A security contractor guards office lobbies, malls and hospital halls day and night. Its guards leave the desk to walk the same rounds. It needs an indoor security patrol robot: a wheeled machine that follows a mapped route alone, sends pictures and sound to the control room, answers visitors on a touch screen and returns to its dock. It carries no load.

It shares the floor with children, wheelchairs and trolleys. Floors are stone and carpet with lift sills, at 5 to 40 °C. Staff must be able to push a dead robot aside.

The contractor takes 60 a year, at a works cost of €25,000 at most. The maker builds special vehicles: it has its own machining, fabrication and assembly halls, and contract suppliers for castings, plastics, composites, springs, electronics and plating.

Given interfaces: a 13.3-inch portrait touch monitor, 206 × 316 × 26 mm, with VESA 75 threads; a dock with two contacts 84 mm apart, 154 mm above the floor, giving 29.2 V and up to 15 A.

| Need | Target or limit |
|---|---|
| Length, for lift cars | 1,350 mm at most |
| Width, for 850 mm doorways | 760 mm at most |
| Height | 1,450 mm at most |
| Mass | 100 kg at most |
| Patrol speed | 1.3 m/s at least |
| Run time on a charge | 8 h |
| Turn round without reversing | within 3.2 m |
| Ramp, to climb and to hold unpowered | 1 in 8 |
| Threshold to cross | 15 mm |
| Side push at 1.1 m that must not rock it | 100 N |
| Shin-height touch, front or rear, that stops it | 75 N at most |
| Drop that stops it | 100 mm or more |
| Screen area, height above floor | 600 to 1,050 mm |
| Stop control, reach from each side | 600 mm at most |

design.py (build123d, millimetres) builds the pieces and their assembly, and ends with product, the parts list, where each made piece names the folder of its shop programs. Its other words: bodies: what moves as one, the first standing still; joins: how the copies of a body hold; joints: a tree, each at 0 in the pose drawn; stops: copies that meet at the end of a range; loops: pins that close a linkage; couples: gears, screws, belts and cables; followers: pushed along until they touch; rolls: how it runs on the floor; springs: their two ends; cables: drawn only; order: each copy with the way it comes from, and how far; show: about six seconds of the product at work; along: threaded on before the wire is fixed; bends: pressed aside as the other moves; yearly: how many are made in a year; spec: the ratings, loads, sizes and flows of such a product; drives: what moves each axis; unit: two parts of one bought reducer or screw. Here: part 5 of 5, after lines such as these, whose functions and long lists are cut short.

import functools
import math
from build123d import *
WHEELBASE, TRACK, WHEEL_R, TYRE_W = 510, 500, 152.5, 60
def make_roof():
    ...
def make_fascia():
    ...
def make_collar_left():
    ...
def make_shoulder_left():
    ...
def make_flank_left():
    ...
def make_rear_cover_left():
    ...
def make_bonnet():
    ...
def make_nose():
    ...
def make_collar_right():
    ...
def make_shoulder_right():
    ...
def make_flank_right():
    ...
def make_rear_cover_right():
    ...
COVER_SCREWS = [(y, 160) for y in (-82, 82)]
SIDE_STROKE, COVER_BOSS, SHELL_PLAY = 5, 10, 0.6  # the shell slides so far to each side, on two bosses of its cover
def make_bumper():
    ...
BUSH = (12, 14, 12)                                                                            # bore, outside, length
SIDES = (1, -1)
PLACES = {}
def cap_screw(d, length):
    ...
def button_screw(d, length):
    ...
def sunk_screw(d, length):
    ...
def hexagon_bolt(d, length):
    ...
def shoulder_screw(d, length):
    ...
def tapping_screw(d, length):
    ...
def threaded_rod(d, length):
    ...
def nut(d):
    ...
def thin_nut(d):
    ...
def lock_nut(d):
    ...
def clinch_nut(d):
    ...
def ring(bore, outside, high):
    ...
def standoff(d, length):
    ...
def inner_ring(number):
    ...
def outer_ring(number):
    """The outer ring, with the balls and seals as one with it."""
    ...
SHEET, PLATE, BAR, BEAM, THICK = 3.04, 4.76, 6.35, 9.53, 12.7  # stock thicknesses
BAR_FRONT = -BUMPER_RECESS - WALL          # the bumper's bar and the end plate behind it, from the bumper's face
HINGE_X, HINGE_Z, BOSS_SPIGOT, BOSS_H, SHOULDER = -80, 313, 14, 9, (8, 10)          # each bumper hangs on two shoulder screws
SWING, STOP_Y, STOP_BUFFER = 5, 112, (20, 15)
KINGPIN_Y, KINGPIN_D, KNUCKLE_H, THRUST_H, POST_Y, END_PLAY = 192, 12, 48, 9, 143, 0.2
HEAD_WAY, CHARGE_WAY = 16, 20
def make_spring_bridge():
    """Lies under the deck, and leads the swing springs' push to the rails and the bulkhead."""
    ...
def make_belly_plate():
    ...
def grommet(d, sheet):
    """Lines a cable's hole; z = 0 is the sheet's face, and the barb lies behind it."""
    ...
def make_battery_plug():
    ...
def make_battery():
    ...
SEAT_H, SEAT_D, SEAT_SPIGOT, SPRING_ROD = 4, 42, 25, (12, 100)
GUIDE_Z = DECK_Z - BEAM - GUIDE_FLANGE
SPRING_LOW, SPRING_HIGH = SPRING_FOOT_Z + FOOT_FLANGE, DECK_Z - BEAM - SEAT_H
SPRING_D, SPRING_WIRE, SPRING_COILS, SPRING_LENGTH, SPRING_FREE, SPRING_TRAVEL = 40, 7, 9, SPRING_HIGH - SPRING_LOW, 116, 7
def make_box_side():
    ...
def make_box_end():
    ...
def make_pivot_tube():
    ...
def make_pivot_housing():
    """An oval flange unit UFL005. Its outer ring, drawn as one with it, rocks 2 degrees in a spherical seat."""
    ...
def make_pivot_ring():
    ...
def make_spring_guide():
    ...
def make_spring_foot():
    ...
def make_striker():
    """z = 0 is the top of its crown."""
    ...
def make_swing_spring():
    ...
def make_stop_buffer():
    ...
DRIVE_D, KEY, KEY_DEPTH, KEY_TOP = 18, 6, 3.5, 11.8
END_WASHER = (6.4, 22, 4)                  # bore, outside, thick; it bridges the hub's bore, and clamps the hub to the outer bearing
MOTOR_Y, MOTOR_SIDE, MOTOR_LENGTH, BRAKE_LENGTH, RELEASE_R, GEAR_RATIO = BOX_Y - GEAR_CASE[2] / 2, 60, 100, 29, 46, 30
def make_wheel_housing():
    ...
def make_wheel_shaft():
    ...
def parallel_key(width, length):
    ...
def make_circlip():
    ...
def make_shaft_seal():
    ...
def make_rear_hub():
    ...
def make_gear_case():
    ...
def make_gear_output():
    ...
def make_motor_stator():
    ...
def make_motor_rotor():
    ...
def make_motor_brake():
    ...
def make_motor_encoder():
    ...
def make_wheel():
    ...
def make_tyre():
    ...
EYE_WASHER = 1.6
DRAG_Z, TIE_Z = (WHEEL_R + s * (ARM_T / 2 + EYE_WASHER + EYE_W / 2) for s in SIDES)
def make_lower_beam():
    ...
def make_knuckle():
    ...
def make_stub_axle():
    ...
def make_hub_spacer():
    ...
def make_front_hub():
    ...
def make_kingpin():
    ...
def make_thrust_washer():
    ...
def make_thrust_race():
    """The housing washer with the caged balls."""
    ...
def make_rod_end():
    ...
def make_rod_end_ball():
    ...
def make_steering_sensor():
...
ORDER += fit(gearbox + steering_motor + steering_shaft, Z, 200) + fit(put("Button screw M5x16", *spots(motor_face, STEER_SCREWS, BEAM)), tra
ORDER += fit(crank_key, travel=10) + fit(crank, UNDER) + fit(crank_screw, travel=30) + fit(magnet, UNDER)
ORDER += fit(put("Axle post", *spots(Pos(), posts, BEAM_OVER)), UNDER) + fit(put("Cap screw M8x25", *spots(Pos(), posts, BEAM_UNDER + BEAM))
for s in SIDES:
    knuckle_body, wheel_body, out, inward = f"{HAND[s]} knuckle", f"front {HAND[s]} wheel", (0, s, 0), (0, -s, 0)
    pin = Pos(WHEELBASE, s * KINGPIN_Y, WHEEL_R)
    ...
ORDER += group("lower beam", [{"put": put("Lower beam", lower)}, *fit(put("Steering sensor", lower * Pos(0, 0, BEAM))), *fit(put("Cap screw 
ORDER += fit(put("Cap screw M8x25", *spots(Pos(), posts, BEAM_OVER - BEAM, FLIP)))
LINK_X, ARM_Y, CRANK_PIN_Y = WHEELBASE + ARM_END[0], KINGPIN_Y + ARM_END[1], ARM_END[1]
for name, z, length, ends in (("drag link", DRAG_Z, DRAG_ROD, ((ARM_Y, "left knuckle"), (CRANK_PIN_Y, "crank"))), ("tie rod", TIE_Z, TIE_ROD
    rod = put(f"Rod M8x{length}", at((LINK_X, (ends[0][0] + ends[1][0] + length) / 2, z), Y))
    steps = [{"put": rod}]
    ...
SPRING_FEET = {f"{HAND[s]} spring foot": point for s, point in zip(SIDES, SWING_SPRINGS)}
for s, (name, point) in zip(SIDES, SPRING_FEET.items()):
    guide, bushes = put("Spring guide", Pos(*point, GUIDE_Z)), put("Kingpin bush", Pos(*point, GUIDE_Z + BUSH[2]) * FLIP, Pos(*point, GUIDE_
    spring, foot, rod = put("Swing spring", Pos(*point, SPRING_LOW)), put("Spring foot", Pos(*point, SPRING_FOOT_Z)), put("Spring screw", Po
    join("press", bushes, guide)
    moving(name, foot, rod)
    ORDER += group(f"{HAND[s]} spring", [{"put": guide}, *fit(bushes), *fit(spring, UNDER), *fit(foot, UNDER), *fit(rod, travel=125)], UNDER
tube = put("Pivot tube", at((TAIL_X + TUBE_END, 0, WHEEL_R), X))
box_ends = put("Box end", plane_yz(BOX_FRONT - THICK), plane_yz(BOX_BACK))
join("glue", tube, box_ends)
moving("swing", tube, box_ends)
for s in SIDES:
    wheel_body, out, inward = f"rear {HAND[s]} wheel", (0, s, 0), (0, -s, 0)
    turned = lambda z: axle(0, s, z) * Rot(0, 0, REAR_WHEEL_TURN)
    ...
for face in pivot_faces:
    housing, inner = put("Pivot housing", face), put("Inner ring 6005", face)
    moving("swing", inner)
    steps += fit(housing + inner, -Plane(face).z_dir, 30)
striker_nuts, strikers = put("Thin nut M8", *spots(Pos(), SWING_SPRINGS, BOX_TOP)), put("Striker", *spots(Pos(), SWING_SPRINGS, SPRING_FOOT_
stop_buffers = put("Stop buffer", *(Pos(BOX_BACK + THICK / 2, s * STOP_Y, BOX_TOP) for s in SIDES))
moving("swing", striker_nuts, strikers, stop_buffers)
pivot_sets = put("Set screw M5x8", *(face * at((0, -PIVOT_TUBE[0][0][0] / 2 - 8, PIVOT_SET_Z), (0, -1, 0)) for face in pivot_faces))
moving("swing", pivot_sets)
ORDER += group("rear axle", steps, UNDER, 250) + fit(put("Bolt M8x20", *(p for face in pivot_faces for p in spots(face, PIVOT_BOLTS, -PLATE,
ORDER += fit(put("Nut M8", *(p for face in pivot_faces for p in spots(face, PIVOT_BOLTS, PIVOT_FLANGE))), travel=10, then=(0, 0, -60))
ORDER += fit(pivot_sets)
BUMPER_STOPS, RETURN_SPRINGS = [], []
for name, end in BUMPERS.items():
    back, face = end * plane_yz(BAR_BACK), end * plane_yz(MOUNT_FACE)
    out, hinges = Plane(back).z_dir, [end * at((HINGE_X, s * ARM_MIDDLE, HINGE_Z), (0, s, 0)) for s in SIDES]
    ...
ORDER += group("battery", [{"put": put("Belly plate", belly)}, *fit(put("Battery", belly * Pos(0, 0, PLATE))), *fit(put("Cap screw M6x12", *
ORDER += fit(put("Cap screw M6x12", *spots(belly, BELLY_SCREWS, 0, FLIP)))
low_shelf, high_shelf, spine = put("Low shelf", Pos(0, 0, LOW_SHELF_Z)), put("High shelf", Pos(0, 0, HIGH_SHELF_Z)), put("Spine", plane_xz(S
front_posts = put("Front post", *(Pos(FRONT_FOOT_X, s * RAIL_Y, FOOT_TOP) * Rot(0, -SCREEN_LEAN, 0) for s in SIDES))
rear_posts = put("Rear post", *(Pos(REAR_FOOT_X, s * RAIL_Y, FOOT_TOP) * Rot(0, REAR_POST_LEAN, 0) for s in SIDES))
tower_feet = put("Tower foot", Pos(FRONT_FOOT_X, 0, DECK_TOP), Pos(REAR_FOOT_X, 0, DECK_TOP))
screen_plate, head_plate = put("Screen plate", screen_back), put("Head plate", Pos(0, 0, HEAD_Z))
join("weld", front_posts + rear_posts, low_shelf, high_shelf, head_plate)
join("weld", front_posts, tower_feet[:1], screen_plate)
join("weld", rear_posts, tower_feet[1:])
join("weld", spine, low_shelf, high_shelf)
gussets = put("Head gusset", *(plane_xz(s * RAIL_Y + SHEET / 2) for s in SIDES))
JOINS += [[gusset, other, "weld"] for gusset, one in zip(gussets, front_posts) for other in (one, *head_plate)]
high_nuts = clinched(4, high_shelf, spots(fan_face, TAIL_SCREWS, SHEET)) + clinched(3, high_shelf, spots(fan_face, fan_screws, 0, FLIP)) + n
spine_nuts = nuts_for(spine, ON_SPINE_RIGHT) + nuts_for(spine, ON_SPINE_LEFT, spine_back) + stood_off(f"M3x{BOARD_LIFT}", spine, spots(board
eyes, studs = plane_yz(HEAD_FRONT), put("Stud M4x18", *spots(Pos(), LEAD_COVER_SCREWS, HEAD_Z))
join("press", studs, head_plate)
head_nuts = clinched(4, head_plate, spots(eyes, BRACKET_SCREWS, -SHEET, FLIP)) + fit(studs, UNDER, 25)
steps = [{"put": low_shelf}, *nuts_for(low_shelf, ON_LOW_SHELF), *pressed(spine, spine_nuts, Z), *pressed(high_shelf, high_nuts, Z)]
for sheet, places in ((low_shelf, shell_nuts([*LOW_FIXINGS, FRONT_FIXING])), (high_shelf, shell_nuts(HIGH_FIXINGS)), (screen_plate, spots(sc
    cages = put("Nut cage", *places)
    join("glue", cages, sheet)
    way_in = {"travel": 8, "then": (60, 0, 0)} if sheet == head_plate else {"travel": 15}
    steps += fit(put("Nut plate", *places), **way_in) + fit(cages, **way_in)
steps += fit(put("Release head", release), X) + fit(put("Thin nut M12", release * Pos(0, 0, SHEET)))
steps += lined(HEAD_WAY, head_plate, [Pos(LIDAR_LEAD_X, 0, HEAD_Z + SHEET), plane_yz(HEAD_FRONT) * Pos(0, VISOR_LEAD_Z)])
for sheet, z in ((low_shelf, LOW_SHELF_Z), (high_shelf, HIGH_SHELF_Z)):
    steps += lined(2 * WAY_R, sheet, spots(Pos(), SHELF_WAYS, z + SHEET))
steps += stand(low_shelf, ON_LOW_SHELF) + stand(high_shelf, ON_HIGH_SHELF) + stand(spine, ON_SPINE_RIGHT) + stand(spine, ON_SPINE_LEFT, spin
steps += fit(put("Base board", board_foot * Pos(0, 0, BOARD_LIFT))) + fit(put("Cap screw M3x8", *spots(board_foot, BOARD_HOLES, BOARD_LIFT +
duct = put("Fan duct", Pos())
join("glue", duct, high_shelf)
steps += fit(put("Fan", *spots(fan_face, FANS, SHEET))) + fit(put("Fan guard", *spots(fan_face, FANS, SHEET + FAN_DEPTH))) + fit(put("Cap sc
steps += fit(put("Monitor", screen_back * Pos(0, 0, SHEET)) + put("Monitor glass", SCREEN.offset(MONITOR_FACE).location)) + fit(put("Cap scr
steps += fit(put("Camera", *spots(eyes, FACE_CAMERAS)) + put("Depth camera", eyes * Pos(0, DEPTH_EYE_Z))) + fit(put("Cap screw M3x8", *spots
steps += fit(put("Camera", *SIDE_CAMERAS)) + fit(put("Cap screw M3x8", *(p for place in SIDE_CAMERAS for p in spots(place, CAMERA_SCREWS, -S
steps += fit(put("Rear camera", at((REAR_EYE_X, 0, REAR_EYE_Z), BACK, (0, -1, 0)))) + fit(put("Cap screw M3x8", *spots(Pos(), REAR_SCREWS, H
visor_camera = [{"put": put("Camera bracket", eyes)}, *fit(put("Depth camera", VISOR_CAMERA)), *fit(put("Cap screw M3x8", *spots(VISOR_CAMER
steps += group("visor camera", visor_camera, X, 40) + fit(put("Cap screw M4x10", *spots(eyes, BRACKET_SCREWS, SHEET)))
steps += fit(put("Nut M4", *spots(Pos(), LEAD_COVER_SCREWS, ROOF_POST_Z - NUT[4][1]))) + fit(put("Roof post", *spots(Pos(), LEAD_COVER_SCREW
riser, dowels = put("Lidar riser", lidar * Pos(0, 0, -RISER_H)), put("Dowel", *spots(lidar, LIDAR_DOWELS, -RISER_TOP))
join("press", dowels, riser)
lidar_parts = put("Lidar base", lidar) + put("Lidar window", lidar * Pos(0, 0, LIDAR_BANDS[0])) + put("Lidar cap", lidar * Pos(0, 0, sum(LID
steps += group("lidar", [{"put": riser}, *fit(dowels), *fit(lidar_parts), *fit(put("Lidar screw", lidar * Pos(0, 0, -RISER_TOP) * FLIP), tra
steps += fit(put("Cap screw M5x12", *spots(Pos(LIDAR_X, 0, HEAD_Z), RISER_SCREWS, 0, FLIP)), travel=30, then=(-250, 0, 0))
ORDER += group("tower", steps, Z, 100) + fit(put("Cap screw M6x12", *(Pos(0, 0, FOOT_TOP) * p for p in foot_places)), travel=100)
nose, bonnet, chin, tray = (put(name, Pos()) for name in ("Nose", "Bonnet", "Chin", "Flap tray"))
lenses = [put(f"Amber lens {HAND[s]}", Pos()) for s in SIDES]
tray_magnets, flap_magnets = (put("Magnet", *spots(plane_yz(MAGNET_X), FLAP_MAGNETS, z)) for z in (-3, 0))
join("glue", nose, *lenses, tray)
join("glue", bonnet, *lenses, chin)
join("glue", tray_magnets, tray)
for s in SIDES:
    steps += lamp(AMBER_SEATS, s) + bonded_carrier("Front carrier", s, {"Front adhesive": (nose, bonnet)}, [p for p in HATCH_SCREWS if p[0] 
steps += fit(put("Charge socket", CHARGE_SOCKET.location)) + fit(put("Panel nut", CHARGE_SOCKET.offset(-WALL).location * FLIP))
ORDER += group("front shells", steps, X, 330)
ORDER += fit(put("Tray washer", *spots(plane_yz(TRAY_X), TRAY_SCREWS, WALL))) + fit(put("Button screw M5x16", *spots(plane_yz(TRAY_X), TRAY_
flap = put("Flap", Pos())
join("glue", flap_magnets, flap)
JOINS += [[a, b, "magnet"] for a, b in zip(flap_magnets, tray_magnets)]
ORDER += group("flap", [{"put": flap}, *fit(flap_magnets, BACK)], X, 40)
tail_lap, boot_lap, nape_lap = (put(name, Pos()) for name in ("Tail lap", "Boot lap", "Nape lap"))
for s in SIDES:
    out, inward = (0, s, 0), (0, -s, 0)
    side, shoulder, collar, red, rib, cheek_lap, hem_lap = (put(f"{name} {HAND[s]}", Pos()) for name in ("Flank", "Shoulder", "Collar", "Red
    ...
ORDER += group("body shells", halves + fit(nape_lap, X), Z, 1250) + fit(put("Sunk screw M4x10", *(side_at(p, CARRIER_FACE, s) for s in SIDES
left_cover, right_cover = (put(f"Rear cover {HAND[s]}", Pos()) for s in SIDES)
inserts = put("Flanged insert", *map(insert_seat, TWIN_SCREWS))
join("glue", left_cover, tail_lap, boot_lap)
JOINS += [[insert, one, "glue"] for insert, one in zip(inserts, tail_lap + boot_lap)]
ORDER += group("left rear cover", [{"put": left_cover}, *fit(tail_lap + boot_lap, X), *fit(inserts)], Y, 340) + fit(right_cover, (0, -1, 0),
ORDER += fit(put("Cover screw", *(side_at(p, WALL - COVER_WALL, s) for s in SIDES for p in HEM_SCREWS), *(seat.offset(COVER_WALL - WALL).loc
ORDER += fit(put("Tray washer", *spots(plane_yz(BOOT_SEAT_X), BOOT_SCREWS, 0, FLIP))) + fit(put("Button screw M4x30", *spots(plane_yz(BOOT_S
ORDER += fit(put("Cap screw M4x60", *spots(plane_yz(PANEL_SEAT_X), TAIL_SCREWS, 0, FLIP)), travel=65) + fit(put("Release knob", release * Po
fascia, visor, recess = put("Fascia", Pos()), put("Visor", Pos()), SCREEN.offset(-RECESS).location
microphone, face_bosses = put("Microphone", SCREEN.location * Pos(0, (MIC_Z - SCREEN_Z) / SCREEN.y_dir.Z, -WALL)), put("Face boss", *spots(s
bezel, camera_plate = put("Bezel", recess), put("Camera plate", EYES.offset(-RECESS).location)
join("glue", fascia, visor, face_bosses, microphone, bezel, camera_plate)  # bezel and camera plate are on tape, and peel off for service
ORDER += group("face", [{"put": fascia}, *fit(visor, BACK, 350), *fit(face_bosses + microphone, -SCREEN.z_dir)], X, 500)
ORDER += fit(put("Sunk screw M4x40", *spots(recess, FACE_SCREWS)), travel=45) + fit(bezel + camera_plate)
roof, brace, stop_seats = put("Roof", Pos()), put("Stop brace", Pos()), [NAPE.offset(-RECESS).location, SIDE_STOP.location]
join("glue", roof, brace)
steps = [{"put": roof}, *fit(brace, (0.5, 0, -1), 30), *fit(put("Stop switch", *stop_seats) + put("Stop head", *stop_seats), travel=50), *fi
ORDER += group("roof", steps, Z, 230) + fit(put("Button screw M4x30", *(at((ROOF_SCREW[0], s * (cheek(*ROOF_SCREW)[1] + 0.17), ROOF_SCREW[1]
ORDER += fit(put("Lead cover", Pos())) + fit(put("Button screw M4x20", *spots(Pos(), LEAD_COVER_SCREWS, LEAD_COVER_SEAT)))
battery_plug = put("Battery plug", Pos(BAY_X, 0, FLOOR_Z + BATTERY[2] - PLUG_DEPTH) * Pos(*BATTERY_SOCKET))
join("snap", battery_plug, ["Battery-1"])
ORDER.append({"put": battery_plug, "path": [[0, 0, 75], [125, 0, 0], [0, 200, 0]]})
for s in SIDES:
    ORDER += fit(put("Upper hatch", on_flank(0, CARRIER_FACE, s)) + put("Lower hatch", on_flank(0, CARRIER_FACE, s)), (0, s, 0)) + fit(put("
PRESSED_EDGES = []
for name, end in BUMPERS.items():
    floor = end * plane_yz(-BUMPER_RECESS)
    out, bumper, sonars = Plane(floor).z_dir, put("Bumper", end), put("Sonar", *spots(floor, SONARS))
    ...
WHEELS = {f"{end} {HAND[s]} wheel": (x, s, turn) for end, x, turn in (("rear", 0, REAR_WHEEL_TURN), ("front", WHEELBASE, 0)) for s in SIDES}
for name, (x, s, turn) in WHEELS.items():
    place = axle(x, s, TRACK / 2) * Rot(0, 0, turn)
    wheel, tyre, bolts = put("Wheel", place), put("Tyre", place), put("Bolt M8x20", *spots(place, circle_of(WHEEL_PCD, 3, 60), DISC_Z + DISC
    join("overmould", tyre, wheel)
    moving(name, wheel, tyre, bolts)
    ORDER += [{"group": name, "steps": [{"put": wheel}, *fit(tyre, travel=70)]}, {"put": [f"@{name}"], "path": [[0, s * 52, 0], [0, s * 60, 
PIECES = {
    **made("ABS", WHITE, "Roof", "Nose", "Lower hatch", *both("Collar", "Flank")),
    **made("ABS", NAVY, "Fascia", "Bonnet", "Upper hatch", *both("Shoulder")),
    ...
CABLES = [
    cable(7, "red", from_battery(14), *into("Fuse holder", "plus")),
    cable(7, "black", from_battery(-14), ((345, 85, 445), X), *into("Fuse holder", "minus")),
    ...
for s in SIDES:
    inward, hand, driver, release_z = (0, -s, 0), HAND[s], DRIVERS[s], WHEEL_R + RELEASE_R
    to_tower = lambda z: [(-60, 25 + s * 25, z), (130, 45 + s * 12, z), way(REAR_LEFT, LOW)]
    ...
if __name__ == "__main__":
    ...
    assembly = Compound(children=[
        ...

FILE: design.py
        *[place * make_lower_beam() for place in PLACES["Lower beam"]],  # Lower beam
        *[place * make_steering_sensor() for place in PLACES["Steering sensor"]],  # Steering sensor
        *[place * cap_screw(3, 16) for place in PLACES["Cap screw M3x16"]],  # Cap screw M3x16
        *[place * make_knuckle() for place in PLACES["Knuckle"]],  # Knuckle
        *[place * make_stub_axle() for place in PLACES["Stub axle"]],  # Stub axle
        *[place * ring(*BUSH) for place in PLACES["Kingpin bush"]],  # Kingpin bush
        *[place * make_thrust_race() for place in PLACES["Thrust race"]],  # Thrust race
        *[place * make_thrust_washer() for place in PLACES["Thrust washer"]],  # Thrust washer
        *[place * make_front_hub() for place in PLACES["Front hub"]],  # Front hub
        *[place * make_hub_spacer() for place in PLACES["Hub spacer"]],  # Hub spacer
        *[place * inner_ring(6003) for place in PLACES["Inner ring 6003"]],  # Inner ring 6003

        *[place * outer_ring(6003) for place in PLACES["Outer ring 6003"]],  # Outer ring 6003
        *[place * ring(13, 24, 2.5) for place in PLACES["Washer M12"]],  # Washer M12
        *[place * lock_nut(12) for place in PLACES["Lock nut M12"]],  # Lock nut M12
        *[place * make_kingpin() for place in PLACES["Kingpin"]],  # Kingpin
        *[place * cap_screw(5, 16) for place in PLACES["Cap screw M5x16"]],  # Cap screw M5x16
        *[place * threaded_rod(8, 148) for place in PLACES["Rod M8x148"]],  # Rod M8x148
        *[place * thin_nut(8) for place in PLACES["Thin nut M8"]],  # Thin nut M8
        *[place * make_rod_end() for place in PLACES["Rod end"]],  # Rod end
        *[place * make_rod_end_ball() for place in PLACES["Rod end ball"]],  # Rod end ball
        *[place * ring(8.4, 16, EYE_WASHER) for place in PLACES["Washer M8"]],  # Washer M8
        *[place * hexagon_bolt(8, 35) for place in PLACES["Bolt M8x35"]],  # Bolt M8x35
        *[place * lock_nut(8) for place in PLACES["Lock nut M8"]],  # Lock nut M8
        *[place * threaded_rod(8, 277) for place in PLACES["Rod M8x277"]],  # Rod M8x277
        *[place * hexagon_bolt(8, 50) for place in PLACES["Bolt M8x50"]],  # Bolt M8x50
        *[place * make_pivot_tube() for place in PLACES["Pivot tube"]],  # Pivot tube
        *[place * make_box_end() for place in PLACES["Box end"]],  # Box end
        *[place * make_box_side() for place in PLACES["Box side"]],  # Box side
        *[place * make_gear_case() for place in PLACES["Gear case"]],  # Gear case
        *[place * make_motor_stator() for place in PLACES["Motor stator"]],  # Motor stator
        *[place * make_motor_brake() for place in PLACES["Motor brake"]],  # Motor brake
        *[place * make_motor_encoder() for place in PLACES["Motor encoder"]],  # Motor encoder
        *[place * make_motor_rotor() for place in PLACES["Motor rotor"]],  # Motor rotor
        *[place * make_gear_output() for place in PLACES["Gear output"]],  # Gear output
        *[place * cap_screw(6, 25) for place in PLACES["Cap screw M6x25"]],  # Cap screw M6x25
        *[place * cap_screw(6, 20) for place in PLACES["Cap screw M6x20"]],  # Cap screw M6x20
        *[place * make_wheel_housing() for place in PLACES["Wheel housing"]],  # Wheel housing
        *[place * make_wheel_shaft() for place in PLACES["Wheel shaft"]],  # Wheel shaft
        *[place * make_rear_hub() for place in PLACES["Rear hub"]],  # Rear hub
        *[place * inner_ring(6004) for place in PLACES["Inner ring 6004"]],  # Inner ring 6004
        *[place * outer_ring(6004) for place in PLACES["Outer ring 6004"]],  # Outer ring 6004
        *[place * make_circlip() for place in PLACES["Circlip"]],  # Circlip
        *[place * make_shaft_seal() for place in PLACES["Shaft seal"]],  # Shaft seal
        *[place * parallel_key(KEY, 40) for place in PLACES["Key 6x40"]],  # Key 6x40
        *[place * parallel_key(KEY, 25) for place in PLACES["Key 6x25"]],  # Key 6x25
        *[place * ring(6.6, 22, 2) for place in PLACES["Hub washer"]],  # Hub washer
        *[place * ring(*END_WASHER) for place in PLACES["Shaft end washer"]],  # Shaft end washer
        *[place * make_pivot_housing() for place in PLACES["Pivot housing"]],  # Pivot housing
        *[place * make_pivot_ring() for place in PLACES["Inner ring 6005"]],  # Inner ring 6005
        *[place * nut(8) for place in PLACES["Nut M8"]],  # Nut M8
        *[place * make_spring_bridge() for place in PLACES["Spring bridge"]],  # Spring bridge
        *[place * make_spring_guide() for place in PLACES["Spring guide"]],  # Spring guide
        *[place * make_spring_foot() for place in PLACES["Spring foot"]],  # Spring foot
        *[place * shoulder_screw(*SPRING_ROD) for place in PLACES["Spring screw"]],  # Spring screw
        *[place * make_striker() for place in PLACES["Striker"]],  # Striker
        *[place * make_stop_buffer() for place in PLACES["Stop buffer"]],  # Stop buffer
        *[place * make_swing_spring() for place in PLACES["Swing spring"]],  # Swing spring
        *[place * lock_nut(6) for place in PLACES["Lock nut M6"]],  # Lock nut M6
        *[place * make_belly_plate() for place in PLACES["Belly plate"]],  # Belly plate
        *[place * make_battery() for place in PLACES["Battery"]],  # Battery
        *[place * make_battery_plug() for place in PLACES["Battery plug"]],  # Battery plug
        *[place * cap_screw(6, 12) for place in PLACES["Cap screw M6x12"]],  # Cap screw M6x12
        *[place * make_low_shelf() for place in PLACES["Low shelf"]],  # Low shelf
        *[place * make_high_shelf() for place in PLACES["High shelf"]],  # High shelf
        *[place * make_spine() for place in PLACES["Spine"]],  # Spine
        *[place * make_front_post() for place in PLACES["Front post"]],  # Front post
        *[place * make_rear_post() for place in PLACES["Rear post"]],  # Rear post
        *[place * make_tower_foot() for place in PLACES["Tower foot"]],  # Tower foot
        *[place * make_screen_plate() for place in PLACES["Screen plate"]],  # Screen plate
        *[place * make_head_plate() for place in PLACES["Head plate"]],  # Head plate
        *[place * make_head_gusset() for place in PLACES["Head gusset"]],  # Head gusset
        *[place * make_camera_bracket() for place in PLACES["Camera bracket"]],  # Camera bracket
        *[place * ring(0, 4, 18) for place in PLACES["Stud M4x18"]],  # Stud M4x18
        *[place * nut(4) for place in PLACES["Nut M4"]],  # Nut M4
        *[place * make_roof_post() for place in PLACES["Roof post"]],  # Roof post
        *[place * make_nut_plate() for place in PLACES["Nut plate"]],  # Nut plate
        *[place * make_nut_cage() for place in PLACES["Nut cage"]],  # Nut cage
        *[place * make_release_head() for place in PLACES["Release head"]],  # Release head
        *[place * clinch_nut(3) for place in PLACES["Clinch nut M3"]],  # Clinch nut M3
        *[place * standoff(3, 12) for place in PLACES["Standoff M3x12"]],  # Standoff M3x12
        *[place * grommet(HEAD_WAY, SHEET) for place in PLACES["Grommet 16"]],  # Grommet 16
        *[place * unit("Router") for place in PLACES["Router"]],  # Router
        *[place * unit("Antenna") for place in PLACES["Antenna"]],  # Antenna
        *[place * unit("Amplifier") for place in PLACES["Amplifier"]],  # Amplifier
        *[place * unit("Inertial sensor") for place in PLACES["Inertial sensor"]],  # Inertial sensor
        *[place * unit("Video computer", fins=12) for place in PLACES["Video computer"]],  # Video computer
        *[place * unit("Computer", fins=18) for place in PLACES["Computer"]],  # Computer
        *[place * unit("Safety relay") for place in PLACES["Safety relay"]],  # Safety relay
        *[place * make_base_board() for place in PLACES["Base board"]],  # Base board
        *[place * cap_screw(3, 8) for place in PLACES["Cap screw M3x8"]],  # Cap screw M3x8
        *[place * make_fan_duct() for place in PLACES["Fan duct"]],  # Fan duct
        *[place * make_fan() for place in PLACES["Fan"]],  # Fan
        *[place * make_fan_guard() for place in PLACES["Fan guard"]],  # Fan guard
        *[place * cap_screw(3, 30) for place in PLACES["Cap screw M3x30"]],  # Cap screw M3x30
        *[place * make_monitor() for place in PLACES["Monitor"]],  # Monitor
        *[place * make_monitor_glass() for place in PLACES["Monitor glass"]],  # Monitor glass
        *[place * cap_screw(4, 10) for place in PLACES["Cap screw M4x10"]],  # Cap screw M4x10
        *[place * make_camera() for place in PLACES["Camera"]],  # Camera
        *[place * make_depth_camera() for place in PLACES["Depth camera"]],  # Depth camera
        *[place * make_lidar_riser() for place in PLACES["Lidar riser"]],  # Lidar riser
        *[place * ring(0, 4, 12) for place in PLACES["Dowel"]],  # Dowel
        *[place * make_lidar_base() for place in PLACES["Lidar base"]],  # Lidar base
        *[place * make_lidar_window() for place in PLACES["Lidar window"]],  # Lidar window
        *[place * make_lidar_cap() for place in PLACES["Lidar cap"]],  # Lidar cap
        *[place * cap_screw(6.35, 15.9) for place in PLACES["Lidar screw"]],  # Lidar screw
        *[place * cap_screw(5, 12) for place in PLACES["Cap screw M5x12"]],  # Cap screw M5x12
        *[place * make_nose() for place in PLACES["Nose"]],  # Nose
        *[place * make_bonnet() for place in PLACES["Bonnet"]],  # Bonnet
        *[place * make_chin() for place in PLACES["Chin"]],  # Chin
        *[place * ring(5.3, 15, 2) for place in PLACES["Tray washer"]],  # Tray washer
        *[place * make_flap_tray() for place in PLACES["Flap tray"]],  # Flap tray
        *[place * make_amber_lens_left() for place in PLACES["Amber lens left"]],  # Amber lens left
        *[place * make_amber_lens_right() for place in PLACES["Amber lens right"]],  # Amber lens right
        *[place * ring(0, 8, 3) for place in PLACES["Magnet"]],  # Magnet
        *[place * make_lamp_board() for place in PLACES["Lamp board"]],  # Lamp board
        *[place * tapping_screw(2.9, 9.5) for place in PLACES["Tapping screw"]],  # Tapping screw
        *[place * make_front_adhesive() for place in PLACES["Front adhesive"]],  # Front adhesive
        *[place * make_front_carrier_left() for place in PLACES["Front carrier left"]],  # Front carrier left
        *[place * make_front_carrier_right() for place in PLACES["Front carrier right"]],  # Front carrier right
        *[place * sunk_screw(4, 10) for place in PLACES["Sunk screw M4x10"]],  # Sunk screw M4x10
        *[place * make_flap() for place in PLACES["Flap"]],  # Flap
        *[place * make_flank_left() for place in PLACES["Flank left"]],  # Flank left
        *[place * make_shoulder_left() for place in PLACES["Shoulder left"]],  # Shoulder left
        *[place * make_collar_left() for place in PLACES["Collar left"]],  # Collar left
        *[place * make_rear_cover_left() for place in PLACES["Rear cover left"]],  # Rear cover left
        *[place * make_red_lens_left() for place in PLACES["Red lens left"]],  # Red lens left
        *[place * make_collar_rib_left() for place in PLACES["Collar rib left"]],  # Collar rib left
        *[place * make_cheek_lap_left() for place in PLACES["Cheek lap left"]],  # Cheek lap left
        *[place * make_hem_lap_left() for place in PLACES["Hem lap left"]],  # Hem lap left
        *[place * make_seam_strip() for place in PLACES["Seam strip"]],  # Seam strip
        *[place * button_screw(3, 8) for place in PLACES["Cover screw"]],  # Cover screw
        *[place * make_flanged_insert() for place in PLACES["Flanged insert"]],  # Flanged insert
        *[place * make_lower_adhesive() for place in PLACES["Lower adhesive"]],  # Lower adhesive
        *[place * make_upper_adhesive() for place in PLACES["Upper adhesive"]],  # Upper adhesive
        *[place * make_side_carrier_left() for place in PLACES["Side carrier left"]],  # Side carrier left
        *[place * make_flank_right() for place in PLACES["Flank right"]],  # Flank right
        *[place * make_shoulder_right() for place in PLACES["Shoulder right"]],  # Shoulder right
        *[place * make_collar_right() for place in PLACES["Collar right"]],  # Collar right
        *[place * make_rear_cover_right() for place in PLACES["Rear cover right"]],  # Rear cover right
        *[place * make_red_lens_right() for place in PLACES["Red lens right"]],  # Red lens right
        *[place * make_collar_rib_right() for place in PLACES["Collar rib right"]],  # Collar rib right
        *[place * make_cheek_lap_right() for place in PLACES["Cheek lap right"]],  # Cheek lap right
        *[place * make_hem_lap_right() for place in PLACES["Hem lap right"]],  # Hem lap right
        *[place * make_side_carrier_right() for place in PLACES["Side carrier right"]],  # Side carrier right
        *[place * button_screw(4, 16) for place in PLACES["Button screw M4x16"]],  # Button screw M4x16
        *[place * make_tail_panel() for place in PLACES["Tail panel"]],  # Tail panel
        *[place * cap_screw(4, 60) for place in PLACES["Cap screw M4x60"]],  # Cap screw M4x60
        *[place * make_release_knob() for place in PLACES["Release knob"]],  # Release knob
        *[place * make_fascia() for place in PLACES["Fascia"]],  # Fascia
        *[place * make_face_boss() for place in PLACES["Face boss"]],  # Face boss
        *[place * sunk_screw(4, 40) for place in PLACES["Sunk screw M4x40"]],  # Sunk screw M4x40
        *[place * make_microphone() for place in PLACES["Microphone"]],  # Microphone
        *[place * make_bezel() for place in PLACES["Bezel"]],  # Bezel
        *[place * make_camera_plate() for place in PLACES["Camera plate"]],  # Camera plate
        *[place * make_roof() for place in PLACES["Roof"]],  # Roof
        *[place * make_visor() for place in PLACES["Visor"]],  # Visor
        *[place * make_stop_brace() for place in PLACES["Stop brace"]],  # Stop brace
        *[place * make_rear_camera() for place in PLACES["Rear camera"]],  # Rear camera
        *[place * make_stop_switch() for place in PLACES["Stop switch"]],  # Stop switch
        *[place * make_stop_head() for place in PLACES["Stop head"]],  # Stop head
        *[place * button_screw(4, 30) for place in PLACES["Button screw M4x30"]],  # Button screw M4x30
        *[place * make_lead_cover() for place in PLACES["Lead cover"]],  # Lead cover
        *[place * button_screw(4, 20) for place in PLACES["Button screw M4x20"]],  # Button screw M4x20
        *[place * make_upper_hatch() for place in PLACES["Upper hatch"]],  # Upper hatch
        *[place * make_lower_hatch() for place in PLACES["Lower hatch"]],  # Lower hatch
        *[place * button_screw(3, 10) for place in PLACES["Button screw M3x10"]],  # Button screw M3x10
        *[place * make_bumper_bar() for place in PLACES["Bumper bar"]],  # Bumper bar
        *[place * make_bumper_rib() for place in PLACES["Bumper rib"]],  # Bumper rib
        *[place * make_bumper_arm() for place in PLACES["Bumper arm"]],  # Bumper arm
        *[place * ring(*HINGE_BUSH) for place in PLACES["Hinge bush"]],  # Hinge bush
        *[place * shoulder_screw(*SHOULDER) for place in PLACES["Shoulder screw"]],  # Shoulder screw
        *[place * make_guide_sleeve() for place in PLACES["Guide sleeve"]],  # Guide sleeve
        *[place * make_return_spring() for place in PLACES["Return spring"]],  # Return spring
        *[place * sunk_screw(6, 50) for place in PLACES["Sunk screw M6x50"]],  # Sunk screw M6x50
        *[place * make_floor_sensor() for place in PLACES["Floor sensor"]],  # Floor sensor
        *[place * make_safety_edge() for place in PLACES["Safety edge"]],  # Safety edge
        *[place * cap_screw(3, 12) for place in PLACES["Cap screw M3x12"]],  # Cap screw M3x12
        *[place * make_bumper() for place in PLACES["Bumper"]],  # Bumper
        *[place * make_sonar() for place in PLACES["Sonar"]],  # Sonar
        *[place * make_sensor_cover() for place in PLACES["Sensor cover"]],  # Sensor cover
        *[place * make_electrode_block() for place in PLACES["Electrode block"]],  # Electrode block
        *[place * make_electrode() for place in PLACES["Electrode"]],  # Electrode
        *[place * make_electrode_post() for place in PLACES["Electrode post"]],  # Electrode post
        *[place * lock_nut(4) for place in PLACES["Lock nut M4"]],  # Lock nut M4
        *[place * sunk_screw(4, 30) for place in PLACES["Sunk screw M4x30"]],  # Sunk screw M4x30
        *[place * make_ring_terminal() for place in PLACES["Ring terminal"]],  # Ring terminal
        *[place * make_wheel() for place in PLACES["Wheel"]],  # Wheel
        *[place * make_tyre() for place in PLACES["Tyre"]],  # Tyre
        *[place * hexagon_bolt(8, 20) for place in PLACES["Bolt M8x20"]],  # Bolt M8x20
    ])

STEER_LEFT, STEER_RIGHT = 39, -28


def joint(name, on, place, axis, limits=None, kind="hinge"):
    return {"name": name, "type": kind, "on": on, "moves": name, "at": short(place), "axis": list(axis), **({"range": limits} if limits else {})}


product = {
    "name": "Indoor security patrol robot",
    "yearly": 60,
    "pieces": PIECES,
    "bodies": {"frame": deck, **BODIES},
    "joins": JOINS,

    "joints": [
        joint("swing", "frame", (0, 0, WHEEL_R), X, [-SWING, SWING]),  # it follows an uneven floor
        joint("crank", "frame", (WHEELBASE, 0, CRANK_Z), Z, [STEER_RIGHT, STEER_LEFT]),
        *(joint(f"{HAND[s]} knuckle", "frame", (WHEELBASE, s * KINGPIN_Y, WHEEL_R), Z) for s in SIDES),
        joint("drag link", "crank", (LINK_X, CRANK_PIN_Y, DRAG_Z), Z, kind="ball"),
        joint("tie rod", "left knuckle", (LINK_X, ARM_Y, TIE_Z), Z, kind="ball"),
        *(joint(name, f"{HAND[s]} knuckle" if x else "swing", (x, s * TRACK / 2, WHEEL_R), Y) for name, (x, s, turn) in WHEELS.items()),
        *(joint(f"{HAND[s]} rotor", "swing", (-100, s * MOTOR_Y, WHEEL_R), X) for s in SIDES),
        *(joint(name, "frame", (end * Pos(HINGE_X, 0, HINGE_Z)).position, short(Plane(end).y_dir), [0, round(BUMPER_SWING, 2)]) for name, end in BUMPERS.items()),
        *(joint(name, "frame", place.position, Z, [0, SWITCH_TRAVEL], "slide") for name, place in PLUNGERS.items()),
        *(joint(name, "frame", (*point, GUIDE_Z), Z, [0, SPRING_TRAVEL], "slide") for name, point in SPRING_FEET.items()),
        *(joint(f"{name} shell", name, (end * Pos(BAR_FRONT, 0, COVER_SCREWS[0][1])).position, short(Plane(end).y_dir), [-SIDE_STROKE, SIDE_STROKE], "slide") for name, end in BUMPERS.items()),
    ],
    "loops": [{"between": ["drag link", "left knuckle"], "at": short((LINK_X, ARM_Y, DRAG_Z)), "axis": Z, "type": "ball"}, {"between": ["tie rod", "right knuckle"], "at": short((LINK_X, -ARM_Y, TIE_Z)), "axis": Z, "type": "ball"}],
    "couples": [{"follows": f"{HAND[s]} rotor", "drive": f"rear {HAND[s]} wheel", "ratio": GEAR_RATIO, "between": [f"Motor rotor-{k}", f"Gear output-{k}"], "unit": True} for k, s in enumerate(SIDES, 1)],
    "followers": [*({"joint": name, "between": [f"Switch plunger-{k}", f"Bumper arm-{arm}"], "toward": -1} for k, (name, arm) in enumerate(zip(PLUNGERS, (1, 2, 4, 3)), 1)),
                  *({"joint": name, "between": [f"Spring foot-{k}", striker], "toward": -1} for k, (name, striker) in enumerate(zip(SPRING_FEET, strikers), 1))],
    "bends": PRESSED_EDGES,
    "stops": [{"joint": "swing", "at": s * SWING, "between": [buffer, rail]} for s, buffer, rail in zip(SIDES, stop_buffers, rear_rails)] + BUMPER_STOPS,
    "springs": [{"copy": f"Swing spring-{k}", "from": [name, short((*point, SPRING_LOW))], "to": ["frame", short((*point, SPRING_HIGH))]} for k, (name, point) in enumerate(SPRING_FEET.items(), 1)] + RETURN_SPRINGS,
    "drives": [*({"joint": f"rear {HAND[s]} wheel", "by": [f"Motor stator-{k}", f"Motor rotor-{k}"], "rated": 12, "peak": 25, "speed": 570, "brake": True} for k, s in enumerate(SIDES, 1)),
               {"joint": "crank", "by": [*gearbox, *steering_shaft], "rated": 10, "peak": 15, "speed": 180}],
    "rolls": {"along": X, "wheels": [[name, f"Tyre-{k}"] for k, name in enumerate(WHEELS, 1)]},
    "cables": CABLES,
    "order": ORDER,
    "show": [{"light": True, "seconds": 0.5}, {"move": {"roll": 700}, "seconds": 2}, {"move": {"crank": 35}, "seconds": 0.8}, {"move": {"crank": -26}, "seconds": 1.2}, {"move": {"crank": 0}, "seconds": 0.6}, {"move": {"roll": 0}, "seconds": 2}],
    "spec": {"grams": 80000, "volts": 25.6, "watts": 150, "run_hours": 8, "mates": [["Screen plate-1", "VESA 75"]]},
}
